Hello,

We are a university group that studies how people relearn to walk after a stroke. We need a gait rehabilitation training robot: a wheeled frame that carries part of the user's weight and rolls along with them, with an exoskeleton that drives both hips and both knees. We and our partner labs would build about 20 a year for our own experiments.

Users are 1.55 to 1.85 m tall, weigh up to 100 kg and have hips up to 390 mm wide. In slow walking the machine should carry 30 to 50% of their weight and let the pelvis rise and fall by 50 mm either way. It must walk a completely limp leg. Hips need 15° back and 90° forward, knees straight to 90°, all at 140°/s.

Users start on a stool 0.55 m high and should stand within two minutes. If their legs give way, they must be caught within 300 mm. They may stumble sideways with 250 N, or lean forward on the handrails with both hands, 1000 N in all. If the mains fails, a helper must still be able to lower them on to the stool.

The machine works indoors on flat floors. It has to stay within 1.5 m long, 1.2 m wide and 2.5 m high, and under 125 kg, so that one person can push it. It gets one 230 V socket and may draw 1900 W. The mains supplies must protect the patient to IEC 60601-1.

We want to record joint angles, the weight carried and the pressure under each foot, run our own control code, and do repairs with hand tools. Cost matters moderately: this is a middle-priced machine, and parts that we can reorder in small numbers matter more than the lowest price.

Kind regards

## Design

## What 100 kg asks of the machine

I allow 13 kg for the exoskeleton. When the legs give way, the suspension holds 113 × 9.81 = 1.11 kN.

A limp leg of middle length, held straight out, loads the hip with (10 kg × 0.174 m + 4.6 × 0.618 + 1.5 × 0.9) × 9.81 = 58 N m. The exoskeleton's own leg brings that to about 71 N m. Slow walking reaches about 24° of hip flexion, which needs 71 × sin 24° = 29 N m before acceleration.

## Two booms from behind

The base is an H of 30 mm square S355 tube, open at the front for the stool, the feet and the therapist. A narrow cabinet stands behind the user between two posts, whose booms reach forward towards the user. A four-post gantry would bend its posts less and could use thinner tube. But its front posts would stand where the therapist works.

The price is bending. With a hanging user each boom's pulley takes about 1100 N, 390 mm from the post. On a 32 × 6 tube that gives 1100 × 390 / 2726 mm³ = 157 MPa. A fall raises it to about 245 MPa, against 355 for S355.

## Support that follows each step

A counterweight gives constant support, but half of 100 kg means 50 kg of iron, and the limit is 125 kg in all. I use springs. Each of two ropes runs from a long spring, round a pulley on a moving yoke, over the boom and down to the harness. Each spring gives 2.5 N/mm, from 70 to 930 N over 340 mm. Its 4.5 mm wire sees 819 MPa at full load, or 993 MPa with the curvature factor, and bears about 1040.

A self-locking actuator pushes the yoke. The rope is doubled there, so 350 mm of stroke moves the harness 700 mm. A hanging user asks for 2 × 1.11 = 2.2 kN, or 2.4 kN with the ropes leaning about 22° forward. The actuator is rated at 6 kN and its driver limits it to 3 kN. A load cell above the yoke measures the weight carried.

The ropes bend at every step over pulleys only 50 mm across at the rope. Steel wire would tire there, so they are 3 mm HMPE.

In a collapse from 30% support the springs go from about 65 to 300 mm. They absorb 2 × (70 × 235 + 1.265 × (300² − 65²)) = 250 J. User and exoskeleton, 113 kg, bring 283 J over a drop of 0.255 m, and the support arm takes about 30 J of that.

## A pelvis held sideways, free upwards

The ropes alone let the pelvis swing. A rigid arm would stop that, but it would also take the full shock of a fall. So the arm ends in parallel links 105 mm long, which swing 45° each way and give 75 mm of float. Beyond that a gas spring gives way at about 190 N, and the ropes do the catching.

The arm rides on profile rails inside the cabinet and passes through an 8 mm slot in the front plate. Its blade is 6 × 110 mm. A stumble of 250 N at the hips, 681 mm away, bends it to 250 × 681 / 660 mm³ = 258 MPa. S355 would leave a factor of only 1.4, so it is milled from 42CrMo4. A second self-locking actuator lifts the arm. The pelvis hooks on to a pin in the arm's nose, and a ball lock pin closes the joint.

## One drive, four times

Hips and knees share one actuator: a frameless 0.75 N m motor, a size 20 strain wave set of 100 to 1, and a crossed roller bearing 70 × 86 × 8. A 50 to 1 set at about 75% efficiency would give 0.75 × 50 × 0.75 = 28 N m, less than walking needs. The chosen set is rated at 40 N m, with 82 at peak. At 160°/s the motor turns at 2670 rpm.

The flexspline's eight M3 screws would slip at about 60 N m on bare metal, so a diamond-coated shim lies between it and the output hub. An encoder on the output reads the true joint angle. The housing's slot ends are the hard stops, a screwed block shortens the slot at the knee, and a ring that turns with the arm keeps fingers out. The ankles are unpowered, with a rubber spring that lifts the toe.

## Fitting the person

Thighs measure about 0.245 of body height, here 380 to 453 mm. The telescopes give 360 to 465 in steps of 15. From ankle axis to knee I need 420 mm barefoot for the shortest user and 525 for the tallest in a 20 mm sole, which is exactly the range given. The hip arms move 20 mm each way, so the space between the hip pads goes from 353 to 433 mm.

## Made twenty at a time

No part repays a mould or a die at this volume. Frames are sawn, bent and welded tube. The cabinet's walls and cover are laser-cut aluminium sheet. Joints are milled or turned, in 7075 where they carry the leg's torque. Drums, covers and guard rings are printed in PA12. Bearings, rails, actuators, supplies and reducers are catalogue parts.

## Power, wiring and a way down

Four drives at 8 A peak would need 32 A at 48 V, 1536 W from a supply sold as 1500 W. So each driver board is set to stop at 7.5 A, which makes 1440 W. A 24 V, 200 W supply feeds lifts and logic. Both have two means of patient protection. One trunk cable runs to the pelvis and splits there for the legs. Each driven joint carries its own driver board on CAN, which leaves the control code on the computer open.

Stop buttons remove drive power while the lifts hold. A button on the rear cover puts both lift motors on a battery and lowers the user without mains.

## Building and opening it

The welded base comes first, then walls, posts and handrails. The front plate goes in complete with its rails and arm, then the hoist and springs from behind, then the wired panel on pillars. The legs are built separately and screwed to the hip arms, which slide in the pelvis block. For service the rear cover comes off with ten screws, and each drum with four.

## Check against the brief

- **Size:** met. 1.36 m long over the handrails, 1.07 m wide with the castors turned out, 2.21 m high.
- **Mass:** about 103 kg by estimate; to be weighed.
- **Users:** height met for average proportions only, with no spare shank length at either end; the shank's telescope needs another step each way. Hip width met, 433 mm.
- **Support of 30 to 50%:** met on average, missed at the ends of the pelvis's travel. It changes by 5 N per millimetre, so 20 mm costs 100 N and the full 50 mm costs 250 N. That is the price of springs. Softer ones would fail the fall, so I ask the labs: is 20 mm within the band enough for a user of 100 kg, and 0.1 × 60 × 9.81 / 5 = 12 mm for one of 60 kg? Until they answer, this stays open.
- **Pelvis float:** met, 75 mm.
- **Joint range and speed:** met for each joint by itself when docked, −20° to 100° at the hip, −5° to 100° at the knee, 160°/s. With the longest legs the heel passes the cabinet by about 38 mm at toe-off with the hip 15° back. It would strike with the hip further back, or with the knee at 90° there, so the driver boards hold the docked limits for the longest legs, whatever the labs' code asks. Missed undocked: a knee under a straight hip meets the cabinet at 50°. A switch on the pelvis's hook must keep the drives off while it is undocked. Its place beside the arm's nose has to be worked out, and its way to the drives, since the trunk cable has no spare core.
- **Limp leg:** the longest legs need a tenth more, 32 N m of the rated 40 in slow walking; acceleration comes on top and is to be tested. The knee's torque in stance, under up to 70% of the user's weight, has to be worked out. Above 31° of hip flexion the drive holds it only briefly.
- **Standing up:** met, about 83 s: 21 s to load the springs and 62 s for 370 mm at the arm's 6 mm/s.
- **Fall:** about 260 mm by estimate from 30% support; to be tested. Missed from the top of a 50 mm rise at 40%: over 300 mm the springs take 2 × (70 × 277 + 1.265 × (312² − 35²)) = 282 J and the arm 33, of 333 J. If the labs need the full 50 mm, the springs must be designed anew.
- **Stumble:** met, 258 MPa in the blade, of the 750 that 42CrMo4 bears.
- **Handrails:** met for the rails themselves. A user with one good hand puts all 1000 N on one of them. With a 3.5 mm wall it would yield near 890 N, so both are of the posts' tube, 1000 × 802 / 2726 mm³ = 294 MPa. Against tipping the side rails are 1.14 m long: 250 N m against over 500 from the frame's weight; to be tested. With the front castors 100 mm further back it would be 350 against roughly 430. Missed for the base: with all 1000 N on one handrail, the bending of the side rails, which their length raises, of the cross members and of the channels under the cabinet has to be worked out. So has the post, which may take 1000 × 950 / 2726 mm³ = 348 MPa of its 355 when the rail is clamped close under the upper bracket.
- **Mains failure:** lowering is provided; to be tested. The joints have no brakes, so a raised leg sinks, slowed by the braking resistor to about 30° a second; that too needs a test.
- **Power:** not shown yet. With 8 A to each drive, 1736 W of output at about 90% efficiency would draw 1.93 kW. Each driver board stops at 7.5 A, 6% less, for (30 × 48 + 200) / 0.9 = 1.82 kW; to be measured at full load. The 90% is assumed: below 1640 / 1900 = 86% the boards' limit must come down.
- **Patient protection:** met by the choice of supplies.
- **Recording:** met for hips, knees and weight carried, missed for the ankle's angle, which is not measured. Sole pressure comes from a heel and a toe zone only, so it is met in part; the labs must say whether two zones will do. Each ankle needs an encoder, read by the knee's driver board. Its holder on the shank bar and its lead through the telescope have to be worked out.
- **Own control code:** met; it runs on the cabinet's computer.
- **Repairs with hand tools:** met in part. Covers, boards and links unscrew, but the motors' rings are bonded and their rotors pressed, so a motor goes to a workshop. Each lab gets a spare in its housing with the robot, to swap with hand tools.
- **Cost:** not costed; the parts list has to be priced before release.

## The base and the hook's switch come first

Four things are not in the model that follows: a base and posts worked out for one loaded handrail, the hook's switch, the ankles' encoders and the longer shank range. All hold up its release, and so does the labs' answer on the 50 mm, which decides whether the springs stay.

design.py (build123d, millimetres) builds the pieces and their assembly, and ends with product, the parts list, where each made piece names the folder of its shop programs. Its other words: bodies: what moves as one, the first standing still; joins: how the copies of a body hold; joints: a tree, each at 0 in the pose drawn; stops: copies that meet at the end of a range; loops: pins that close a linkage; couples: gears, screws, belts and cables; rolls: how it runs on the floor; springs: their two ends; cables: drawn only; order: each copy with the way it comes from, and how far; show: about six seconds of the product at work; along: threaded on before the wire is fixed; carries: the load of its use; yearly: how many are made in a year; spec: the ratings, loads, sizes and flows of such a product; drives: what moves each axis; tools: tool points with their payload; tolerances: datums, sizes and fits that matter, by piece. Part 1 of 5:

FILE: design.py
"""Gait rehabilitation training robot: a wheeled weight-support frame with a four-joint leg exoskeleton."""
from math import asin, cos, degrees, hypot, radians, sin, sqrt, tan

from build123d import *


# ---- Threads: pitch, tap drill, clearance hole, counterbore
PITCH = {3: 0.5, 4: 0.7, 5: 0.8, 6: 1.0, 8: 1.25, 10: 1.5, 12: 1.75}
CORE = {3: 2.5, 4: 3.3, 5: 4.2, 6: 5.0, 8: 6.8, 10: 8.5, 12: 10.2}
CLEAR = {3: 3.4, 4: 4.5, 5: 5.5, 6: 6.6, 8: 9.0}
HEAD_ROOM = {3: 6.5, 4: 7.5, 5: 9.5, 6: 11.0, 8: 14.5}
PIN_GRIP = 0.02  # a hole that holds an m6 pin is reamed so much under size

# ---- Base: x to the robot's left, y rearward, origin on the floor between the posts
HEIGHT, BASE_L, BASE_W = 2210, 1140, 1000
BASE_REAR, BASE_TOP = 390, 96
TUBE, TUBE_R = 30, 3
TUBE_WALL = 2.5
PLUG_T = 3
RAIL_X, RAIL_Y, RAIL_Z = (BASE_W - TUBE) / 2, BASE_REAR - BASE_L / 2, BASE_TOP - TUBE / 2
CROSS_Y = (-74, 131)
BAND, BAND_WALL, BAND_L = 35, 2, 84
CROSS_L = 2 * RAIL_X - BAND
BRACE_ANGLE, BRACE_RUN = 30, 72  # to the rail; along the cross member
TAB_L, TAB_H, TAB_T = 88, 30, 3
DECK_W, DECK_Y, DECK_T = 660, (-84, 141), 3
PLUG_WELD_D, PLUG_WELD_X, PLUG_WELD_IN = 7, range(210, 311, 20), 17
DECK_TOP = BASE_TOP + DECK_T
# Each wall is bolted through the deck to a channel between the cross members. 1000 N shared by both handrails' ends pull 1.1 kN on a rear bolt, and bend a channel to 160 MPa; with all of it on one, both are still to be worked out
BEARER_L, BEARER_WALL = CROSS_Y[1] - CROSS_Y[0] - TUBE, 4
PAD_L, PAD_W, PAD_T = 92, 60, 4
CASTOR_H, CASTOR_D, CASTOR_W, CASTOR_TRAIL, CASTOR_HOLES = BASE_TOP - TUBE - PAD_T, 50, 44, 17, 46
CASTOR_SHEET, CASTOR_RACE = 2.5, 8.6

# ---- Cabinet
CABINET_W, CABINET_TOP = 380, 1325
FRONT_W, FRONT_T, FRONT_BACK = 360, 12, -58
WALL_T, WALL_R = 5, 6.5
WALL_REAR, WALL_KNEE = 130, 915  # y of the rear face and top of the lower part
WALL_EDGE = ((WALL_REAR - WALL_R - WALL_T, 950), (54, 1060), (46, 1298), (17, CABINET_TOP))  # y, z of the rear edge
FRONT_FLANGE, REAR_FLANGE, FOOT_FLANGE = 42, 24, 36
WALL_SLITS, SLIT_W = ((-40, 46, 308), (44, 104, 920)), 4  # from y, to y, at z
TIE_X, TIE_Z = 158, (135, 430, 730, 1030)  # screws of the front plate
PANEL_Z, HOOD_Z = (290, 580, 870), 1180  # pillars of the electrical panel and of the rear cover
PILLAR_L = 100
PANEL_Y = FRONT_BACK + WALL_T + PILLAR_L
PANEL_W, PANEL_SPAN, PANEL_T = 330, (265, 900), 3
PANEL_WINDOW_RIM = 15  # the large units stand over windows
FOOT_X, FOOT_Y, LARGE_WASHER = 166, (-28, 40, 75, 101), (8.4, 24, 2)  # ISO 7093 M8
COVER_T, COVER_R, COVER_W = 1.2, 2, 368
COVER_X, COVER_Z = 173, (140, 390, 640, 890)
COVER_KNEES, LID_Z = (925, 1055), 1282.5
SLOT_X, SLOT_W, SLOT_TOP = -50, 8, 995
SENSOR_AT, SENSOR_HOLES = (-145, 1238), 20  # four screws of the load cell's amplifier
SENSOR_LEAD_X = -10  # its leads enter on the wall's side, clear of the raised lift plate
EARTH_AT = (-130, 1299)
WALL_EARTH_Z, DECK_EARTH_AT, COVER_EARTH_AT = 235, (60, 100), (-100, 160)
LOCK_WASHER_T, WASHER_T, LUG_T, LUG_L, LUG_BARREL = 0.5, 0.8, 0.8, 16, 5
INLET_AT, PENDANT_AT, GLANDS_AT = (85, 175), (40, 640), ((-25, 1120), (-20, 916))  # y, z on the left wall; the glands of trunk cable and pendant
STOP_AT = (98, 860)  # y, z on each wall, clear behind the post and the handrail's clamp
LOWERING_AT = (0, 895)  # x, z of the emergency lowering button on the rear cover
PENDANT_SIZE, PENDANT_EYE, PENDANT_PEG = (60, 150, 40), 12, (6, 30)
INLET_CUT, INLET_SCREWS, STOP_HOLE, GLAND_HOLE = (27.5, 47.5), 40, 22.3, 16.3  # IEC 60320 C14 module; IEC 60947-5-1 button; M16 gland
# Bought units on the panel: x, z, size along z, across, high, screw pattern along z and across
UNITS = {
    "Drive supply": (82, 381, 203, 140, 41, 150, 100),
    "Logic supply": (-80, 375, 215, 115, 30, 150, 50),
    "Computer": (-80, 620, 180, 120, 50, 150, 0),
    "Brake chopper": (110, 600, 110, 50, 40, 90, 0),
    "Lift driver": (42, 600, 100, 72, 28, 80, 0),
    "Slack relay": (-100, 868, 56, 45, 28, 40, 0),
    "Trunk terminals": (100, 868, 56, 45, 28, 40, 0),
}
HAT_AT, HAT_L, HAT_W, HAT_H, HAT_SCREWS, HAT_SINK = (0, 790), 300, 35, 7.5, 200, 3.5  # EN 60715 top-hat rail
MODULE_H, MODULE_DEPTH = 90, 72  # DIN 43880 built-in units; each has its x and width
MODULES = {name: (x, HAT_AT[1], MODULE_H, width, MODULE_DEPTH) for name, x, width in (
    ("Braking resistor", 128, 27), ("Contactor", 87, 54), ("Drive breaker", 41, 36), ("Safety relay", -48, 54), ("Battery", -112, 72))}
DEVICES = UNITS | MODULES

# ---- Harness lift
# The ropes bend over their sheaves at every step: they are of pre-stretched 12-strand HMPE, 9.5 kN. Each eye is a locked splice, its tail buried 180 deep.
ROPE_D, ROPE_X, ROPE_Y = 3, 90, 15
TRUNNION_Z, TRUNNION_PCD, TRUNNION_D, TRUNNION_T, TRUNNION_POST = 1123, 60, 75, 8, 34
HOIST = dict(shut=520, eye=12.2, pin=10.2, lug=28, slot=6.2, rod=25, tube=38, motor=46, off=46, can=92, gear=45)
# Each rope runs from its spring round a sheave on the yoke, so the harness goes 370 down, to a wheelchair, and 330 up.
HOIST_STROKE, HOIST_OUT, REEVING = 350, 185, 2
CELL_Z, CELL_H = TRUNNION_Z - HOIST["shut"] - HOIST_OUT, 53
YOKE_H, YOKE_FOOT, YOKE_END, YOKE_AXLE = 52, 36, 17, 9
YOKE_SHEAVE_X = (92, -73)  # the springs above them pass the hoist's motor and the arm's actuator
YOKE_Z = CELL_Z - CELL_H - YOKE_H / 2
YOKE_RAIL_X, YOKE_RAIL_Z, YOKE_RAIL_L = 42, YOKE_Z + HOIST_OUT - HOIST_STROKE / 2, 420
# Each spring gives 2.5 N/mm, from 70 to 930 N. With 30 to 50% of a docked 100 kg user it stands at 65 to 105 of its travel, with all of him at 215.
# A collapse from 30% is caught short of the buffer: docked at 300 and 830 N, undocked at 330 and 905 N.
SPRING_D, SPRING_WIRE, SPRING_L, SPRING_FREE, SPRING_COILS, SPRING_TRAVEL = 36, 4.5, 635, 663, 53, 340
SPRING_GRADE = "oil-tempered wire EN 10270-2 TDSiCr, 1860 MPa"  # the free length is that after presetting to solid
SPRING_TUBE_D, SPRING_TUBE_WALL, SPRING_TUBE_HEAD, SEAT_T, SPRING_FOOT_T = 40, 1.5, 28, 12, 16
SPRING_BORE = SPRING_TUBE_D - 2 * SPRING_TUBE_WALL
BUFFER_BORE, BUFFER_D, BUFFER_L = 10.5, 25, SPRING_L - SPRING_TRAVEL
PEG_Z, PEG_D, PEG_TIP, PEG_FLANGE_D, PEG_FLANGE_T, PEG_PCD = 1252, 25, 16, 50, 7.5, 38
ROPE_STUD_L, BARREL_D, BARREL_L, BARREL_NOSE = 26, 9.5, 45, 8
SPRING_TOP = PEG_Z - PEG_TIP / 2 - ROPE_STUD_L
SPRING_FOOT_Z = SPRING_TOP - SPRING_L - SPRING_FOOT_T
GUIDE_W, GUIDE_H, GUIDE_PITCH, GUIDE_HOLES, GUIDE_SINK = 15, 28, 60, 26, 5.3  # size 15 profile rail
CARRIAGE_Y = FRONT_BACK + GUIDE_H

# ---- Support arm and its lift
JACK = dict(shut=605, eye=6.4, pin=6.4, lug=20, slot=0, rod=20, tube=33, motor=38, off=38, can=58, gear=30)
JACK_X, JACK_Z, ARM_TRAVEL = -123, 146, 500
JACK_TOP = JACK_Z + JACK["shut"]
CLEVIS_W, CLEVIS_GAP, CLEVIS_CHEEK, CLEVIS_NOSE = 24, 20.4, 9.6, 10
CLEVIS_SCREWS, CLEVIS_SCREW_Z, CLEVIS_SINK = 12, 22, 5
ARM_RAIL_X, ARM_RAIL_Z, ARM_RAIL_L, ARM_CARRIAGE_Z = (0, -107), 728, 700, (433, 543)  # a rail on each side of the slot
CARRIER_T, CARRIER_EDGE, CARRIER_STEP = 10, 21, 500
CLEVIS_REACH, JACK_FOOT_Y = -CARRIAGE_Y - CARRIER_T, (-12, 12)
# The actuator carries the lift plate, and a traction gas spring of 250 N holds the arm's carriage up against that. Under 190 N the arm gives way, so the ropes
# catch a docked user too: he drops 260, the arm follows by 170 of its 295, and the jolt that starts it stays under 900 N
RELEASE_X, RELEASE_Y, RELEASE_TOP, RELEASE_EDGE = -136.5, -44, 705, 11.5
RELEASE_SHUT, RELEASE_STROKE, RELEASE_SET = 420, 300, 5  # between its eyes; it is fitted so far pulled out
RELEASE_TUBE, RELEASE_BORE, RELEASE_ROD, RELEASE_PISTON, RELEASE_CAP = 22, 18, 8, 12, 35
RELEASE_EYE, RELEASE_EYE_T, RELEASE_NECK, RELEASE_PIN = 15, 12, 20, (8, 20)
RELEASE_FOOT, RELEASE_SPACER = RELEASE_TOP - RELEASE_SHUT - RELEASE_SET, CARRIAGE_Y - RELEASE_Y - RELEASE_EYE_T / 2
ARM_FOOT, ARM_PLATE_H, ARM_PLATE_W, ARM_PLATE_T, ARM_PLATE_Y = 378, 200, 62, 8, -79
ARM_PLATE_SCREWS = [(s * 25.5, z) for s in (1, -1) for z in (15, 100, 185)]
# A stumble of 250 N sideways at the docked hips bends the web's blade to 260 MPa, of the 750 that it bears, and pulls 2.1 kN on an M6 of its foot
BLADE_T, BLADE_H, BLADE_R, WEB_FOOT_X, WEB_FOOT_T = 6, 110, 3, -88, 8
WEB_SCREWS = [(x, z) for x in (-62, -81) for z in (15, 55, 95)]
WEB_WINDOW, WEB_WINDOW_AT, WEB_R = (28, 64), ((4, 55), (0, 148)), 10.5
REST_D, REST_H, REST_STUD, REST_GAP = 20, 15, 18, 1  # the buffer that a low arm gives way on to
BRIDGE_W, BRIDGE_H, BRIDGE_T, BRIDGE_SCREWS, BRIDGE_SEAT = 56, 30, 38, (40, 16), 23.5
BRIDGE_Z = ARM_FOOT - REST_GAP - REST_H - BRIDGE_H / 2
GUSSET_T, GUSSET_L, GUSSET_TOP, GUSSET_CHIN = 8, 102, 198, 84
GUSSET_SCREW_Z, ROOT_SCREW_Y, ROOT_SCREW_Z = range(15, 184, 42), -170, (480, 522, 564)
ROOT_HOLE, ROOT_HOLE_PITCH = 4.5, 30
BLOCK_T = 24
LINK_L, LINK_W, LINK_T, LINK_GAP, LINK_DROOP = 105, 21, 6, 30, 24
LINK_SWING = 90 - degrees(asin(LINK_W / LINK_GAP))  # where the two links meet
PIVOT_Y, PIVOT_Z = -246, 564
PIVOT_D, PIVOT_L, THRUST_T, WAVE_T = 8, 40, 1.6, 0.5  # ISO 7379 shoulder screw, plain and wave washers
LINK_X = BLOCK_T / 2 + THRUST_T
NOSE_Y, NOSE_Z = PIVOT_Y - LINK_L * cos(radians(LINK_DROOP)), PIVOT_Z - LINK_L * sin(radians(LINK_DROOP))
NOSE_FRONT, NOSE_EDGE, NOSE_W, NOSE_NECK = 42, 13, 34, 12
# The pelvis's hook drops into a slot in the nose and on to the dock pin; a ball lock pin above that closes the joint
DOCK_PIN, DOCK_HOLE, DOCK_PITCH, DOCK_REACH, DOCK_SLOT, DOCK_PIN_L, LOCK_GRIP = 8, 8.1, 36, 32, (12.4, 25), 32, 35
# The slot's funnel and the hook's tapered tip find each other from 11 to either side. The pelvis is docked empty, drawn forward by its hip arms with 60 N
FUNNEL, FUNNEL_R, HOOK_TIP, HOOK_TAPER = 7, 1.5, 14, 16
DOCK_RISE = (DOCK_PITCH - LINK_GAP) / 2  # of the lock pin over the upper pivot
# Docked, the pelvis stands so much further forward. With the longest legs a heel stays 100 from the cabinet at toe-off, and 38 with the hip 15 degrees back.
# The driver boards hold the limits of the longest legs, whatever the control code asks, and stop a heel 30 short of the cabinet.
DOCK_AHEAD = 225

# ---- Posts, pulleys, handrails
PIPE_D, POST_X = 32, 300
POST_WALL, RAIL_WALL = 6, 6  # the tubes' ends stay open, and are deburred; a post bears 157 MPa under a hanging user and 245 in a fall
BOOM_Z, BOOM_R, BOOM_L, BOOM_TURN = HEIGHT - PIPE_D / 2, 64, 415, 32
BOOM_HOLES, BOOM_HOLE = (390, 360, 330, 300, 270), 8.5
PULLEY_X, PULLEY_Y = POST_X - BOOM_HOLES[0] * sin(radians(BOOM_TURN)), -BOOM_HOLES[0] * cos(radians(BOOM_TURN))
SHEAVE_D, SHEAVE_W, SHEAVE_ROPE_R, SHEAVE_BORE, SHEAVE_BEVEL = 56, 13, 25, 8.1, 1.5
GROOVE_R, GROOVE_FLARE = 1.6, 30  # ISO 16625 groove for a 3 mm rope
KEEPER_D, KEEPER_GAP, KEEPER_AT = 4, 1, 20  # a pin or a fork's base stands so near each rim that a slack rope stays in its groove
KEEPER_R = (SHEAVE_D + KEEPER_D) / 2 + KEEPER_GAP
FORK_GAP, FORK_CHEEK, FORK_W, FORK_DROP = 14, 6, 20, 39
FORK_BASE = FORK_DROP - SHEAVE_D / 2 - KEEPER_GAP
FORK_NUT_CHEEK, BOOM_SEAT = 11, 5
FORK_TURN, FORK_LEAN = 7.5, 3  # a boom's sheave lies in the plane of its rope's two runs, within 1 degree in walking
GUIDE_PULLEY_Z, GUIDE_FOOT = 1313, 25
CROSSBAR_L, CROSSBAR_WALL, CROSSBAR_Y, CROSSBAR_Z, SADDLE_W = 660, 2, -45, 1994, 22
BRACKET_Z, BRACKET_H, BRACKET_T, BRACKET_OUT = (205, 1220), 120, 22, 28
BRACKET_FLANGE, BRACKET_FLANGE_T, BRACKET_BOLT_Y, BRACKET_BOLT_PITCH = 42, 10, 32, 48
BRACKET_L = POST_X - CABINET_W / 2
WINDOW_AT, WINDOW_W, WINDOW_H, WINDOW_R = 58, 68, 84, 12
PINCH_X, PINCH_PITCH, SPLIT = 21.5, 50, 0.5
BRACKET_SPOT = (15, CORE[5], 2)  # a blind hole in the end of the rear half: from the split, across, deep
HANDRAIL_Z, HANDRAIL_Y = 1038, (-40, -950)
CLAMP_T, CLAMP_H, CLAMP_NOSE_H, CLAMP_BACK, CLAMP_NECK, CLAMP_L = 25, 120, 60, 30, 78, 148
CLAMP_SCREWS = [(22, 0), *((x, s * y) for x, y in ((22, 50), (-22, 50), (-72, 22.5), (-136, 22.5)) for s in (1, -1))]

# ---- Pelvis and back: Z runs rearward from the block's front face, Y up from the hip arms' middle
PELVIS_Y, PELVIS_Z = -398, 1093
PELVIS_W, PELVIS_SPAN, PELVIS_D = 182, (-24, 38), 43
CREST_W, CREST_TOP, CREST_D = 76, 60, 26
BACK_PLATE_T = 8
BACK_PLATE_SCREWS = [(s * x, y) for x in (30, 80) for y in (27, -19.5) for s in (1, -1)]
HOOK_T, HOOK_DROP, HOOK_W, HOOK_EDGE, HOOK_SCREW_Y = 12, 94, 42, 14, (28, 7, -14)
HOOK_Y = PELVIS_Y + PELVIS_D + BACK_PLATE_T
HOOK_REACH = PIVOT_Y - LINK_L - DOCK_REACH + DOCK_AHEAD - HOOK_Y
SPLITTER_AT, SPLITTER_SIZE, SPLITTER_SCREWS = (-52, 5), (72, 36, 16), ((11, 13), (-11, -13))  # where the trunk cable parts for the legs
SPLITTER_PITCH, SPLITTER_PLUG = 22, (18, 45)
HIP_ARM_H, HIP_ARM_T, HIP_ARM_PLAY = 30, 12, 0.2
HIP_ARM_START, HIP_ARM_X, HIP_ARM_R, HIP_ARM_END = 21, 235, 46, -472
HIP_ARM_Y = PELVIS_Y + PELVIS_D - HIP_ARM_T / 2
HIP_ARM_FLOOR = PELVIS_D - HIP_ARM_T - 2 * HIP_ARM_PLAY
WIDTH_LOCK_X, WIDTH_STEP, WIDTH_LOCK_SINK = 50, 20, 8
WIDTH_HOLE, WIDTH_SCREW_L, DOG_D, DOG_L, WIDTH_TURNS = 5.8, 30, 5.5, 4, 4  # ISO 4028 M8: its dog finds the hole, its shoulder clamps the arm on the back plate
TIE_HOLE, TIE_PITCH = 3.5, 10  # a cable tie's holes in the hip arm's bend
WIDTH_PIN = (42, 9)
BACK_W, BACK_FLOOR, BACK_MOUTH, BACK_SLEEVE_L = 42, 12.5, 1257, 204
BACK_RANGE, BACK_INSIDE, BACK_BAR_FOOT = (-45, 45), 128, -15
BACK_SCREWS = [(s * 9, y) for y in (0, 45) for s in (1, -1)]
PRONG_L, PRONG_W = 52, 30
SHACKLE_AT, SHACKLE_HOLE = 40, 10.5
SHACKLE_BAR, SHACKLE_PIN, SHACKLE_JAW, SHACKLE_BOW, SHACKLE_EYE, SHACKLE_RISE = 8, 10, 13.5, 21, 20, 25.5  # EN 13889 bow shackle
THIMBLE_BORE, THIMBLE_BAR, THIMBLE_L = 12, 5, 42

# ---- Legs: in an actuator's frame Z runs outward from the inner cover and Y up the leg
HIP_X, HIP_Y, HIP_Z = 200, -494, 937
THIGH, SHANK, KNEE_BEND = 405, 495, 2
OUTPUT_MID, NECK_MID = 14, 27  # middle planes of the lower and the upper link
HIP_RANGE, KNEE_RANGE, ANKLE_RANGE, OVERRUN = (-20, 100), (-5, 100), 20, 1
SLEEVE_W, SLEEVE_T, SLEEVE_WALL, SLEEVE_R, SLIDE_PLAY = 35, 18, 2.5, 1.5, 0.4
BAR_W, BAR_T = SLEEVE_W - 2 * SLEEVE_WALL - SLIDE_PLAY, SLEEVE_T - 2 * SLEEVE_WALL - SLIDE_PLAY
SLEEVE_TOP, THIGH_MOUTH, SHANK_MOUTH = 52, 214, 349  # from the axis above
THIGH_INSIDE, SHANK_INSIDE = 102, 116
THIGH_RANGE, SHANK_RANGE, STEP = (-45, 60), (-75, 30), 15
SIGHT_D, SIGHT_FROM = 3.2, 57
TICK_L, TICK_W, TICK_D = 16, 1.5, 0.3
TONGUE_L, TONGUE_TIP, TONGUE_T, TONGUE_SCREWS = 28, 15, 6.3, (18, 14)  # only its tip is thinned
LOCK_AT, LOCK_TURNS = (-8.5, 13), 30
STOP_X, STOP_Y, STOP_GROOVE = 8.5, (8, 18), (5, 3)  # two screw tips in a closed groove
LATCH_W, LATCH_H, LATCH_SPAN, LATCH_TIP, LATCH_SINK = 32, 14, (2, 24, 50), 3, 6.5
DUCT_W, DUCT_D = 5.2, 4.6  # groove for the sole sensor's lead
LEG_CABLE_D, CLIP_W, CLIP_T, CLIP_REACH = 7, 10, 1, 9  # the leg cable runs outside the links, in P-clips
NECK_CLIP_Y, LATCH_CLIP_AT = 100, (30, 5.5)
CLIP_H = LEG_CABLE_D / 2 + CLIP_T
LAP_W, LAP_SPAN, LAP_FLOOR, LAP_SCREWS = 30, (58, 92), 24, (16, 18)
LAP_MID = sum(LAP_SPAN) / 2
BRACKET_RISE, BRACKET_TAIL, BRACKET_SCREWS = PELVIS_Z - HIP_Z, 56, 16
BRACKET_SEAT = HIP_ARM_X - HIP_ARM_T / 2 - HIP_X
BRACKET_SCREW_X = (HIP_ARM_END - HIP_Y + BRACKET_TAIL) / 2

# ---- Actuator
HOUSING_D, HOUSING_TOP, NECK_W, NECK_FOOT, NECK_FLOOR = 100, 26.5, 36, 16, 18
LID_T, CHORD, FLAP_ANGLE, FLAP_END, HIP_PAD_T = 2.5, 34, 15, 57, 1.5
LID_SCREW_R, LID_SCREW_AT = 45, (142, 25, -40)
LID_BOSS_D, LID_BOSS_T = 66, 2
GUARD_T, GUARD_TOP = 4, 7  # the cover's rim in the arm's slot
# A ring that turns with the arm covers the slot at every angle, to gaps of 1.3 at most; it passes under the neck in a groove
SHUTTER_PLAY, SHUTTER_D, SHUTTER_FOOT, SHUTTER_TENON, SHUTTER_GROOVE_D = 0.5, 106, 8.2, 12, 109
FENCE_W, FENCE_T = 36, 1  # on the cover, between the leads and that ring
DRUM_D, DRUM_SPAN, DRUM_WALL, DRUM_RIBS, DRUM_VENTS = 118, (34.5, 83), 2.2, 60, 24
CHAMBER_D, WAY_W, WAY_SPAN, NOTCH_W = 80, 14, (45.5, 53), 30  # room of the arm; cable way
OUTPUT_SPAN, OUTPUT_NECK_TOP, OUTPUT_D, OUTPUT_W = (7.5, 20.5), 17.5, 76, 29.8
ROLLER_D, ROLLER_OD, ROLLER_B, ROLLER_SHOULDER, ROLLER_Z = 70, 86, 8, 75, OUTPUT_SPAN[1]
HUB_FOOT, HUB_SEAT, HUB_SCREW_R, HUB_SCREW_SINK = 12, 16.5, 31, 4.4
CASE_SCREW_R, GEAR_FLANGE_TOP, MOTOR_FLANGE_TOP, PILOT_D = 46.5, 34, 37, 77
PILOT_PLAY = 0.01  # H6/h6: this pilot alone centres the wave generator in the circular spline
CUP_Z, SPLINE_Z, CUP_BOSS_T = 19.5, 40.8, 4.3  # size 20 strain wave set
SPLINE_D, SPLINE_W, SPLINE_PCD, SPLINE_SCREWS, TOOTH_D = 70, 7.5, 62, 12, 50.8
CUP_BOSS, CUP_BORE, CUP_PCD, CUP_SCREWS, CUP_CLAMP_T = 32, 16, 24, 8, 2.5
WAVE_L, WAVE_BORE, KEY_W, KEY_L, KEY_SINK = 12.2, 9, 3, 8, 1.8
END_WASHER_T = 1.5
SHIM_T = 0.2  # on bare faces the cup's screws would slip at 60 N m, on the friction shim at 200
SEAL_BORE, SEAL_D = 12, 18
O_RING_Z, O_RING_D, O_RING_CORD = 39, 74.6, 1.5
STATOR_D, STATOR_BORE, STATOR_Z, STACK, WINDING, ROTOR_BORE, AIR_GAP = 70, 51, 60.5, 10, 5, 40, 0.6
SEAL_Z, ROTOR_BEARING_Z, ROTOR_BEARING = 53.5, 57.5, (10, 19, 5)
CIRCLIP_Z = ROTOR_BEARING_Z + 2 * ROTOR_BEARING[2]
ROTOR_SEAT_D, ROTOR_TOP, SHAFT_TOP = 12.5, 73.5, 74.5
MAGNET_D, MAGNET_H, MAGNET_Z, MAGNET_STEM = 6, 2.5, 9, 10  # the output's magnet runs 1.3 over its encoder's chip
BOARD_Z, BOARD_T, BOARD_D, BOARD_HOLE, STANDOFF_R = 77, 1.6, 112.6, 3.2, 52.4
SOCKETS, PLUG_Z = {"encoder": (-22, 43), "feed": (-CLIP_REACH, 47), "onward": (CLIP_REACH, 47), "sole": (22, 43), "motor": (0, -50.5)}, 52  # on the driver board
ENTRY_TOP, EXIT_Z, EXIT_ANGLE = 48, 54, 33  # where the leg cable comes into a drum, and leaves the hip's for the thigh
MOTOR_SOCKET_H, PHASE_Z = 10, 46  # the phase leads turn under their plug
ENCODER_Z, ENCODER_D, ENCODER_HOLE, ENCODER_SCREW_R = 5, 32, 2.4, 12
KNEE_STOP_AT, KNEE_STOP_T = 35.5, 10

# ---- Ankle and foot
ANKLE_D, ANKLE_TOP, ANKLE_DROP, ANKLE_FLANGE_D, ANKLE_FLANGE_T = 28, 10, 22, 34, 4
ANKLE_NECK = 18
EYE_DROP, ANKLE_FLOOR, ANKLE_PIN = 9, 10, 8
BUSH_D, BUSH_L = 10.02, 12  # a wrapped bush takes its size from the eye, which is reamed over for the m6 pin
ANKLE_SLOT = BAR_T + SLIDE_PLAY
# The pad behind the pin is a rubber spring that lifts the toe: of 85 Shore A and squeezed by a sixth, it gives 1.8 N m, and a limp foot on its plate asks 1.1
ANKLE_PAD_Y, ANKLE_PAD_W, ANKLE_PAD_SQUEEZE, ANKLE_WELL = (8, 15), 12, 2, (6.4, -17)
ANKLE_PAD_MID = sum(ANKLE_PAD_Y) / 2
ANKLE_SCREWS = (18, 10)
HEEL, TOE, EAR_R = (61, 19, 38), (46, -158, 44), 18  # inward, rearward of the ankle; radius
FOOT_T, FILM_T, SOLE_T, STRAP_HOLE = 4, 0.5, 3, 13

UP = (Align.CENTER, Align.CENTER, Align.MIN)
DOWN = (Align.CENTER, Align.CENTER, Align.MAX)
CUT = Mode.SUBTRACT
FLIP = Rot(180, 0, 0)


# ================================================================ Features
def place(origin, z=(0, 0, 1), x=None):
    return Plane(origin, x_dir=x, z_dir=z).location


def ring(radius, count, z=0, start=0):
    return [Rot(0, 0, start + 360 * k / count) * Pos(radius, 0, z) for k in range(count)]


def four(dx, dy, x=0, y=0, z=0):
    return [Pos(x + i * dx / 2, y + j * dy / 2, z) for i in (1, -1) for j in (1, -1)]


def under(places):
    return [p * FLIP for p in places]


def outline(*corners, on=Plane.XY):
    """A polygon; a third number rounds that corner."""
    with BuildSketch() as sketch:
        with BuildLine():
            Polyline(*[c[:2] for c in corners], close=True)
        make_face()
        for x, y, radius in (c for c in corners if len(c) > 2):
            fillet(sketch.vertices().sort_by_distance((x, y, 0))[0], radius)
    face = sketch.face()
    return on * (face if face.normal_at().Z > 0 else -face)


def turned(*corners, mode=Mode.ADD):
    """Revolves a section of (diameter, height) corners about Z."""
    revolve(outline(*[(c[0] / 2, *c[1:]) for c in corners], on=Plane.XZ), Axis.Z, mode=mode)


def block(xs, ys, zs, mode=Mode.ADD):
    with Locations(tuple(sum(span) / 2 for span in (xs, ys, zs))):
        Box(*(abs(b - a) for a, b in (xs, ys, zs)), mode=mode)


def drill(places, d, depth):
    with Locations(*places):
        Cylinder(d / 2, depth, align=DOWN, mode=CUT)


def tap(places, d, depth):
    """A blind thread, with the tap drill's lead under it."""
    drill(places, d, depth)
    drill(places, CORE[d], depth + 2 * PITCH[d])


def counterbore(places, d, sink, depth):
    drill(places, CLEAR[d], depth)
    drill(places, HEAD_ROOM[d], sink)


def countersink(places, d, depth):
    drill(places, CLEAR[d], depth)
    with Locations(*places):
        Cone(0, 1.12 * d, 1.12 * d, align=DOWN, mode=CUT)  # ISO 10642 head


def pocket(x, y, w, h, radius, floor, top):
    with BuildSketch() as shape:
        with Locations((x, y)):
            if 2 * radius < min(w, h):
                RectangleRounded(w, h, radius)
            else:
                SlotOverall(max(w, h), min(w, h), rotation=0 if w > h else 90)
    extrude(Plane.XY.offset(floor) * shape.sketch, top - floor, mode=CUT)


def box_section(w, h, wall, radius):
    with BuildSketch() as section:
        RectangleRounded(w, h, radius)
        if radius > wall:
            RectangleRounded(w - 2 * wall, h - 2 * wall, radius - wall, mode=CUT)
        else:
            Rectangle(w - 2 * wall, h - 2 * wall, mode=CUT)
    return section.sketch


def make_ring(bore, outer, height):
    with BuildPart() as part:
        Cylinder(outer / 2, height, align=UP)
        Hole(bore / 2)
    return part.part


# ================================================================ Base
def make_side_rail():
    with BuildPart() as rail:
        extrude(box_section(TUBE, TUBE, TUBE_WALL, TUBE_R), BASE_L / 2 - PLUG_T, both=True)
    return rail.part


def make_cross_member():
    with BuildPart() as member:
        extrude(box_section(TUBE, TUBE, TUBE_WALL, TUBE_R), CROSS_L / 2, both=True)
        drill([place((0, -TUBE / 2, 0), (0, -1, 0))], 4.5, 2 * TUBE_WALL)  # vent for welding
    return member.part


def make_bearer():
    """A channel along Z, open toward +Y."""
    with BuildPart() as bearer:
        with BuildSketch():
            Rectangle(TUBE, TUBE, align=(Align.CENTER, Align.MIN))
            with Locations((0, BEARER_WALL)):
                Rectangle(TUBE - 2 * BEARER_WALL, TUBE, align=(Align.CENTER, Align.MIN), mode=CUT)
        extrude(amount=BEARER_L / 2, both=True)
        drill([place((0, 0, y - sum(CROSS_Y) / 2), (0, -1, 0)) for y in FOOT_Y], CLEAR[8], BEARER_WALL)
    return bearer.part


def make_rail_sleeve():
    with BuildPart() as sleeve:
        extrude(box_section(BAND, BAND, BAND_WALL, TUBE_R), BAND_L / 2, both=True)
    return sleeve.part


def make_brace():
    long_side, slope = BRACE_RUN / sin(radians(BRACE_ANGLE)), tan(radians(BRACE_ANGLE))
    with BuildPart() as brace:
        extrude(box_section(TUBE, TUBE, TUBE_WALL, TUBE_R), long_side)
        mitres = outline((-TUBE / 2, 0), (TUBE / 2, TUBE * slope), (TUBE / 2, long_side - TUBE / slope), (-TUBE / 2, long_side), on=Plane.XZ)
        extrude(mitres, TUBE, both=True, mode=Mode.INTERSECT)
        drill([place((0, -TUBE / 2, long_side / 2), (0, -1, 0))], 4.5, 2 * TUBE_WALL)  # vent for welding
    return brace.part


def make_brace_tab():
    with BuildPart() as tab:
        Box(TAB_L, TAB_H, TAB_T, align=UP)
        fillet(tab.edges().filter_by(Axis.Z), 2)
    return tab.part


def make_deck():
    with BuildPart() as deck:
        block((-DECK_W / 2, DECK_W / 2), DECK_Y, (0, DECK_T))
        fillet(deck.edges().filter_by(Axis.Z), 5)
        drill([Pos(s * FOOT_X, y, DECK_T) for s in (1, -1) for y in FOOT_Y], CLEAR[8], DECK_T)
        drill([Pos(s * x, y, DECK_T) for s in (1, -1) for x in PLUG_WELD_X for y in (DECK_Y[0] + PLUG_WELD_IN, DECK_Y[1] - PLUG_WELD_IN)], PLUG_WELD_D, DECK_T)
        drill([Pos(JACK_X, y, DECK_T) for y in JACK_FOOT_Y], CLEAR[5], DECK_T)
        drill([Pos(*DECK_EARTH_AT, DECK_T)], 4, DECK_T)
    return deck.part


def make_castor_pad():
    with BuildPart() as pad:
        block((-PAD_W / 2, PAD_W / 2), (-PAD_W / 2, PAD_L - PAD_W / 2), (0, PAD_T))
        fillet(pad.edges().filter_by(Axis.Z), 4)
        drill(four(CASTOR_HOLES, CASTOR_HOLES, z=PAD_T), CLEAR[5], PAD_T)
    return pad.part


# ================================================================ Cabinet
def rail_holes(length):
    count = int((length - 12) // GUIDE_PITCH) + 1
    return [(k - (count - 1) / 2) * GUIDE_PITCH for k in range(count)]


RAILS = [*((x, ARM_RAIL_Z, ARM_RAIL_L) for x in ARM_RAIL_X), (YOKE_RAIL_X, YOKE_RAIL_Z, YOKE_RAIL_L)]
RAIL_HOLES = [(x, mid + z) for x, mid, length in RAILS for z in rail_holes(length)]
SPRING_X = [x + SHEAVE_ROPE_R for x in YOKE_SHEAVE_X]


def make_front_plate():
    """X across, Y up from the floor; the back lies on Z = 0."""
    with BuildPart() as plate:
        block((-FRONT_W / 2, FRONT_W / 2), (DECK_TOP, CABINET_TOP), (0, FRONT_T))
        pocket(SLOT_X, SLOT_TOP / 2, SLOT_W, SLOT_TOP, SLOT_W / 2, 0, FRONT_T)
        drill([Pos(0, TRUNNION_Z) * p for p in ring(TRUNNION_PCD / 2, 6, FRONT_T, 30)], 6, FRONT_T)
        drill([*four(SENSOR_HOLES, SENSOR_HOLES, *SENSOR_AT, FRONT_T), Pos(*EARTH_AT, FRONT_T)], 4, FRONT_T)
        countersink([Pos(s * ROPE_X - GUIDE_FOOT, GUIDE_PULLEY_Z, FRONT_T) for s in (1, -1)], 6, FRONT_T)
        # blind holes in the back
        drill(under(Pos(s * ROPE_X, GUIDE_PULLEY_Z) for s in (1, -1)), 8, 8)
        tap(under(Pos(s * TIE_X, z) for s in (1, -1) for z in (*TIE_Z, *PANEL_Z, HOOD_Z)), 5, 8)
        tap(under(Pos(x, z) for x, z in RAIL_HOLES), 4, 8)
        tap(under(four(*BRIDGE_SCREWS, SLOT_X, BRIDGE_Z)), 5, 8)
        tap(under(Pos(x, PEG_Z) * p for x in SPRING_X for p in ring(PEG_PCD / 2, 6)), 5, 8)
    return plate.part


def flange(plane, width, length):
    """A right-angled flange of the side wall; the plane's origin is its outer corner, X runs into the web."""
    outer = WALL_R + WALL_T
    extrude(outline((2 * outer, 0), (0, 0, outer), (0, width), (WALL_T, width), (WALL_T, WALL_T, WALL_R), (2 * outer, WALL_T), on=plane), length)


def side_wall():
    """The right wall: X rearward, Y up from the floor, its outside on Z = 0."""
    outer = WALL_R + WALL_T
    front, rear, low = FRONT_BACK + outer, WALL_REAR - outer, DECK_TOP + outer
    with BuildPart() as wall:
        extrude(outline((front, low), (rear, low), *WALL_EDGE, (front, CABINET_TOP)), WALL_T)
        flange(Plane((FRONT_BACK, CABINET_TOP, 0), (1, 0, 0), (0, -1, 0)), FRONT_FLANGE, CABINET_TOP - low - WALL_T)
        flange(Plane((WALL_REAR, low + WALL_T, 0), (-1, 0, 0), (0, 1, 0)), REAR_FLANGE, WALL_KNEE - low - WALL_T)
        flange(Plane((front + WALL_T, DECK_TOP, 0), (0, 1, 0), (1, 0, 0)), FOOT_FLANGE, rear - front - 2 * WALL_T)
        for start, end, z in WALL_SLITS:
            pocket((start + end) / 2, z, end - start, SLIT_W, SLIT_W / 2, 0, WALL_T)
        drill([Pos(*STOP_AT, WALL_T)], STOP_HOLE, WALL_T)
        drill([Pos(s * BRACKET_BOLT_Y, z + k * BRACKET_BOLT_PITCH, WALL_T) for z in BRACKET_Z for s in (1, -1) for k in (-1, 0, 1)], CLEAR[6], WALL_T)
        drill([place((FRONT_BACK, z, CABINET_W / 2 - TIE_X), (-1, 0, 0)) for z in (*TIE_Z, *PANEL_Z, HOOD_Z)], CLEAR[5], WALL_T)
        drill([place((WALL_REAR, z, CABINET_W / 2 - COVER_X), (1, 0, 0)) for z in (*COVER_Z, WALL_EARTH_Z)], 4, WALL_T)
        drill([place((y, DECK_TOP, CABINET_W / 2 - FOOT_X), (0, -1, 0)) for y in FOOT_Y], CLEAR[8], WALL_T)
    return wall.part


def make_right_wall():
    return side_wall()


def make_left_wall():
    with BuildPart() as wall:
        mirror(side_wall(), Plane.XY)
        # openings for inlet, glands and the pendant's peg
        pocket(*INLET_AT, *INLET_CUT, 2, -WALL_T, 0)
        drill([Pos(INLET_AT[0] + s * INLET_SCREWS / 2, INLET_AT[1]) for s in (1, -1)], 3, WALL_T)
        drill([Pos(*PENDANT_AT)], 5, WALL_T)
        drill([Pos(*spot) for spot in GLANDS_AT], GLAND_HOLE, WALL_T)
    return wall.part


def make_rear_cover():
    """In the product's frame; one sheet makes the back and the lid."""
    t, r = COVER_T, COVER_R
    run, rise = WALL_REAR - PANEL_Y, COVER_KNEES[1] - COVER_KNEES[0]
    mitre = t * (sqrt(run**2 + rise**2) - rise) / run
    low, lip = DECK_TOP + 5, FRONT_BACK + 2 * WALL_T + 1
    with BuildPart() as cover:
        extrude(outline((WALL_REAR, low), (WALL_REAR, COVER_KNEES[0], r), (PANEL_Y, COVER_KNEES[1], r + t), (PANEL_Y, LID_Z, r), (lip, LID_Z),
                        (lip, LID_Z + t), (PANEL_Y + t, LID_Z + t, r + t), (PANEL_Y + t, COVER_KNEES[1] + mitre, r),
                        (WALL_REAR + t, COVER_KNEES[0] + mitre, r + t), (WALL_REAR + t, low), on=Plane.YZ), COVER_W / 2, both=True)
        for s in (1, -1):
            pocket(s * ROPE_X, lip, 8, 2 * (ROPE_Y + 5 - lip), 4, LID_Z, LID_Z + t)
        with BuildSketch(Plane.XZ.offset(-WALL_REAR - t)):
            with Locations(*[(s * COVER_X, z) for s in (1, -1) for z in (*COVER_Z, WALL_EARTH_Z)]):
                Circle(CLEAR[5] / 2)  # wide, for the scatter of the walls' bends
            with Locations(COVER_EARTH_AT):
                Circle(CLEAR[4] / 2)
            with Locations(LOWERING_AT):
                Circle(STOP_HOLE / 2)
            with Locations((0, 230), (0, 740)):  # air in below the supplies, and out above
                with GridLocations(75, 14, 4, 5):
                    SlotOverall(60, 5)
        extrude(amount=t, mode=CUT)
        drill([place((s * TIE_X, PANEL_Y + t, HOOD_Z), (0, 1, 0)) for s in (1, -1)], CLEAR[5], t)
    return cover.part


def unit_screws(name):
    """Screw holes under a bought unit, in its own frame."""
    along, across = UNITS[name][5:]
    return four(along, across) if across else [Pos(s * along / 2, 0) for s in (1, -1)]


def make_electrical_panel():
    with BuildPart() as panel:
        block((-PANEL_W / 2, PANEL_W / 2), PANEL_SPAN, (0, PANEL_T))
        fillet(panel.edges().filter_by(Axis.Z), 5)
        for x, z, _, width, _, screws, _ in (UNITS[name] for name in ("Drive supply", "Logic supply", "Computer")):
            pocket(x, z, width - 2 * PANEL_WINDOW_RIM, screws - 2 * PANEL_WINDOW_RIM, 5, 0, PANEL_T)
        drill([Pos(s * TIE_X, z, PANEL_T) for s in (1, -1) for z in PANEL_Z], CLEAR[5], PANEL_T)
        drill([Pos(*size[:2], PANEL_T) * Rot(0, 0, 90) * p for name, size in UNITS.items() for p in unit_screws(name)], CLEAR[4], PANEL_T)
        drill([Pos(HAT_AT[0] + s * HAT_SCREWS / 2, HAT_AT[1], PANEL_T) for s in (1, -1)], CLEAR[4], PANEL_T)
    return panel.part


# ================================================================ Harness lift
TRUNNION_L = ROPE_Y - HOIST["lug"] / 2 - FRONT_BACK


def make_trunnion():
    with BuildPart() as trunnion:
        turned((0, 0), (TRUNNION_D - 1, 0), (TRUNNION_D, 0.5), (TRUNNION_D, TRUNNION_T), (TRUNNION_POST, TRUNNION_T, 4),
               (TRUNNION_POST, TRUNNION_L - 1), (TRUNNION_POST - 2, TRUNNION_L), (0, TRUNNION_L))
        drill(ring(TRUNNION_PCD / 2, 6, TRUNNION_T, 30), CLEAR[6], TRUNNION_T)
        tap([Pos(0, 0, TRUNNION_L)], 12, 25)
    return trunnion.part


YOKE_SCREW_SEAT = 25.5
FORK_X = (-FORK_GAP / 2 - FORK_NUT_CHEEK, FORK_GAP / 2 + FORK_CHEEK)
YOKE_KEEPERS = [Pos(x, FORK_X[1], YOKE_AXLE) * Rot(0, s * KEEPER_AT, 0) * place((0, 0, -KEEPER_R), (0, 1, 0)) for x in YOKE_SHEAVE_X for s in (1, -1)]


def make_yoke():
    foot, front, rear = CARRIAGE_Y - ROPE_Y, *FORK_X
    start, end = YOKE_SHEAVE_X[1] - YOKE_END, YOKE_SHEAVE_X[0] + YOKE_END
    left, right = YOKE_RAIL_X - YOKE_FOOT / 2, YOKE_RAIL_X + YOKE_FOOT / 2
    with BuildPart() as yoke:
        extrude(outline((start, rear, 3), (start, front, 3), (left, front, 7), (left, foot), (right, foot), (right, front, 7), (end, front, 3), (end, rear, 3)), YOKE_H / 2, both=True)
        tap([Pos(0, 0, YOKE_H / 2)], 12, 25)
        for x in YOKE_SHEAVE_X:
            pocket(x, 0, SHEAVE_D + FORK_GAP, FORK_GAP, FORK_GAP / 2, -YOKE_H / 2, YOKE_H / 2)
            drill([place((x, rear, YOKE_AXLE), (0, 1, 0))], 8, FORK_CHEEK)
            drill([place((x, front, YOKE_AXLE), (0, -1, 0))], 6, FORK_NUT_CHEEK)
        drill(YOKE_KEEPERS, KEEPER_D - PIN_GRIP / 2, rear - front)
        back = place((YOKE_RAIL_X, rear, 0), (0, 1, 0), (1, 0, 0))
        counterbore([back * p for p in four(GUIDE_HOLES, GUIDE_HOLES)], 4, rear - foot - YOKE_SCREW_SEAT, rear - foot)
    return yoke.part


def make_series_spring():
    return make_ring(SPRING_D - 2 * SPRING_WIRE, SPRING_D, SPRING_L)


def make_spring_seat():
    """Screwed on the rope's stud, it runs in the tube and presses the spring down."""
    d = SPRING_BORE - 0.6
    with BuildPart() as seat:
        turned((8, 0), (d - 1, 0), (d, 0.5), (d, SEAT_T - 0.5), (d - 1, SEAT_T), (8, SEAT_T))
    return seat.part


def spring_foot_screws(radius):
    return [Rot(0, 0, angle) * place((radius, 0, SPRING_FOOT_T / 2), (1, 0, 0)) for angle in range(0, 360, 90)]


def spring_foot_blank():
    d = SPRING_BORE - 0.5
    with BuildPart() as blank:
        turned((BUFFER_BORE, 0), (d - 1, 0), (d, 0.5), (d, SPRING_FOOT_T - 0.5), (d - 1, SPRING_FOOT_T), (BUFFER_BORE, SPRING_FOOT_T))
    return blank.part


def make_spring_foot():
    with BuildPart() as foot:
        add(spring_foot_blank())
        tap(spring_foot_screws(SPRING_BORE / 2), 5, 10)
    return foot.part


def make_spring_tube():
    """Hangs on its peg, carries the spring's foot and keeps the spring straight."""
    peg = PEG_Z - SPRING_FOOT_Z
    with BuildPart() as tube:
        add(make_ring(SPRING_BORE, SPRING_TUBE_D, peg + SPRING_TUBE_HEAD))
        drill([place((0, SPRING_TUBE_D / 2, peg), (0, 1, 0))], PEG_TIP, SPRING_TUBE_D)
        drill(spring_foot_screws(SPRING_TUBE_D / 2), CLEAR[5], 2 * SPRING_TUBE_WALL)
    return tube.part


PEG_SHOULDER = ROPE_Y - SPRING_TUBE_D / 2 - FRONT_BACK


def make_spring_peg():
    tip, end = PEG_TIP - 0.05, PEG_SHOULDER + SPRING_TUBE_D - 0.2
    with BuildPart() as peg:
        turned((0, 0), (PEG_FLANGE_D - 1, 0), (PEG_FLANGE_D, 0.5), (PEG_FLANGE_D, PEG_FLANGE_T), (PEG_D, PEG_FLANGE_T, 2), (PEG_D, PEG_SHOULDER),
               (tip, PEG_SHOULDER), (tip, end - 0.5), (tip - 1, end), (0, end))
        drill(ring(PEG_PCD / 2, 6, PEG_FLANGE_T), CLEAR[5], PEG_FLANGE_T)
        tap([Pos(0, 0, end)], 8, 17)
    return peg.part


def sheave_blank():
    with BuildPart() as blank:
        Cylinder(SHEAVE_D / 2, SHEAVE_W)
        chamfer(blank.edges().filter_by(GeomType.CIRCLE), SHEAVE_BEVEL)
        Hole(SHEAVE_BORE / 2)
    return blank.part


GROOVE_ROOT = 2 * SHEAVE_ROPE_R - ROPE_D


def make_sheave():
    apex = GROOVE_ROOT + 2 * GROOVE_R * (1 - 1 / sin(radians(GROOVE_FLARE)))
    mouth = (SHEAVE_D - apex / 2) * tan(radians(GROOVE_FLARE))
    with BuildPart() as sheave:
        add(sheave_blank())
        turned((2 * SHEAVE_D, -mouth), (apex, 0, GROOVE_R), (2 * SHEAVE_D, mouth), mode=CUT)
    return sheave.part


def pulley_fork(reach):
    """Its base lies on Z = 0, its axle along X."""
    with BuildPart() as fork:
        block(FORK_X, (-FORK_W / 2, FORK_W / 2), (0, reach + FORK_W / 2))
        block((-FORK_GAP / 2, FORK_GAP / 2), (-FORK_W, FORK_W), (FORK_BASE, 2 * reach), CUT)
        fillet(fork.edges().filter_by(Axis.Y).group_by(Axis.Z)[1], 3.2)
        drill([place((FORK_X[1], 0, reach), (1, 0, 0))], 8, FORK_CHEEK)
        drill([place((FORK_X[0], 0, reach), (-1, 0, 0))], 6, FORK_NUT_CHEEK)
    return fork.part


BOOM_SCREW = Rot(0, FORK_LEAN, 0)  # upright, in the left fork's frame
BOOM_AXIS = BOOM_SCREW * Rot(0, 0, BOOM_TURN - FORK_TURN) * place((0, 0, -PIPE_D / 2), (0, 1, 0), (1, 0, 0))


def boom_fork_blank():
    with BuildPart() as blank:
        add(pulley_fork(FORK_DROP))
        block(FORK_X, (-FORK_W / 2, FORK_W / 2), (-BOOM_SEAT, 0))
        drill([BOOM_SCREW * Pos(0, 0, -2 * BOOM_SEAT) * FLIP], 8, FORK_BASE + 3 * BOOM_SEAT)
    return blank.part


def make_left_boom_fork():
    """The boom lies in a seat, which keeps the fork from rocking and turning."""
    with BuildPart() as fork:
        add(boom_fork_blank())
        with Locations(BOOM_AXIS):
            Cylinder(PIPE_D / 2, 3 * FORK_W, mode=CUT)
    return fork.part


def make_right_boom_fork():
    return mirror(make_left_boom_fork(), Plane.YZ)


GUIDE_REACH = ROPE_Y - SHEAVE_ROPE_R - FRONT_BACK
GUIDE_KEEPER = Pos(FORK_X[1], 0, GUIDE_REACH) * Rot(KEEPER_AT / 2, 0, 0) * place((0, 0, KEEPER_R), (1, 0, 0))

def make_guide_fork():
    with BuildPart() as fork:
        add(pulley_fork(GUIDE_REACH))
        block((-GUIDE_FOOT - 9, FORK_X[0]), (-FORK_W / 2, FORK_W / 2), (0, FORK_BASE))
        fillet(fork.edges().filter_by(Axis.Y).sort_by_distance((FORK_X[0], 0, FORK_BASE))[0], 3.2)
        block((FORK_GAP / 2, FORK_X[1]), (-FORK_W / 2, FORK_W / 2), (GUIDE_REACH + FORK_W / 2, GUIDE_REACH + KEEPER_R + 5))  # carries the keeper
        drill([GUIDE_KEEPER], KEEPER_D - PIN_GRIP / 2, FORK_CHEEK)
        drill([Pos(-GUIDE_FOOT, 0) * FLIP], 6, FORK_BASE)
        drill([FLIP], 8 - PIN_GRIP, FORK_BASE + 1)
    return fork.part


# ================================================================ Support arm
def clevis(reach, tail):
    """Takes an eye of the arm's actuator: the pin along Z, the mounting face at Z = -reach, the body toward +Y."""
    top = CLEVIS_GAP / 2 + CLEVIS_CHEEK
    with BuildPart() as fork:
        block((-CLEVIS_W / 2, CLEVIS_W / 2), (-CLEVIS_NOSE, tail), (-reach, top))
        block((-CLEVIS_W, CLEVIS_W), (-CLEVIS_NOSE, 15), (-CLEVIS_GAP / 2, CLEVIS_GAP / 2), CUT)
        fillet(fork.edges().filter_by(Axis.X).group_by(Axis.Y)[1], 4.2)
        drill([Pos(0, 0, top)], 6, CLEVIS_CHEEK)
        drill([Pos(0, 0, -CLEVIS_GAP / 2)], 5, reach)
    return fork.part


def make_jack_foot():
    with BuildPart() as foot:
        add(clevis(CLEVIS_REACH, JACK_Z - DECK_TOP))
        tap([place((0, JACK_Z - DECK_TOP, y), (0, 1, 0)) for y in JACK_FOOT_Y], 5, 15)
    return foot.part


def make_jack_head():
    top = CLEVIS_GAP / 2 + CLEVIS_CHEEK
    with BuildPart() as head:
        add(clevis(CLEVIS_REACH, CLEVIS_SCREW_Z + 8))
        counterbore([Pos(s * CLEVIS_SCREWS / 2, CLEVIS_SCREW_Z, top) for s in (1, -1)], 5, CLEVIS_SINK, CLEVIS_REACH + top)
    return head.part


ARM_CARRIAGES = [(x, z) for x in ARM_RAIL_X for z in ARM_CARRIAGE_Z]  # the last is the lift plate's


def make_lift_plate():
    """X across, Y up from the floor; the carriage lies on its top face."""
    x, z = ARM_CARRIAGES[3]
    top, left, right, ear = JACK_TOP + CLEVIS_SCREW_Z + 8, x - CARRIER_EDGE, x + CARRIER_EDGE, RELEASE_X - RELEASE_EDGE
    with BuildPart() as plate:
        extrude(outline((left, CARRIER_STEP, 3), (right, CARRIER_STEP, 5), (right, z + CARRIER_EDGE, 30), (JACK_X + CLEVIS_W / 2 + 2, top, 5), (JACK_X - CLEVIS_W / 2 - 2, top, 5),
                        (ear, RELEASE_TOP, 30), (left, z + CARRIER_EDGE, 30)), CARRIER_T)
        countersink(under(four(GUIDE_HOLES, GUIDE_HOLES, x, z)), 4, CARRIER_T)
        drill([Pos(JACK_X + s * CLEVIS_SCREWS / 2, JACK_TOP + CLEVIS_SCREW_Z, CARRIER_T) for s in (1, -1)], 5, CARRIER_T)
        drill([Pos(RELEASE_X, RELEASE_TOP, CARRIER_T)], 6, CARRIER_T)
    return plate.part


def make_carriage_plate():
    """In the lift plate's frame. Its step bears up against that plate, and its tail takes the gas spring."""
    top, step, neck = ARM_CARRIAGE_Z[1] + CARRIER_EDGE, ARM_RAIL_X[1] + CARRIER_EDGE + 3, ARM_RAIL_X[1] - CARRIER_EDGE
    ear, tail = RELEASE_X - RELEASE_EDGE, RELEASE_FOOT - RELEASE_EDGE
    with BuildPart() as plate:
        extrude(outline((CARRIER_EDGE, ARM_FOOT, 5), (CARRIER_EDGE, top, 5), (-CARRIER_EDGE, top, 10), (step, CARRIER_STEP, 5), (neck, CARRIER_STEP, 3), (neck, ARM_FOOT, 30),
                        (ear, RELEASE_FOOT, 30), (ear, tail, 5), (RELEASE_X + RELEASE_EDGE, tail, 5), (ARM_RAIL_X[1], ARM_FOOT, 10)), CARRIER_T)
        drill([p for spot in ARM_CARRIAGES[:2] for p in four(GUIDE_HOLES, GUIDE_HOLES, *spot, CARRIER_T)], CLEAR[4], CARRIER_T)
        countersink(under(four(GUIDE_HOLES, GUIDE_HOLES, *ARM_CARRIAGES[2])), 4, CARRIER_T)  # these pass the actuator's tube
        drill([Pos(x, ARM_FOOT + z, CARRIER_T) for x, z in WEB_SCREWS], CLEAR[6], CARRIER_T)
        drill([Pos(RELEASE_X, RELEASE_FOOT, CARRIER_T)], 6, CARRIER_T)
    return plate.part


WEB_ROOTS = ((SLOT_X + BLADE_T / 2, ARM_PLATE_Y + BLADE_T), (SLOT_X - BLADE_T / 2, CARRIAGE_Y - WEB_FOOT_T))
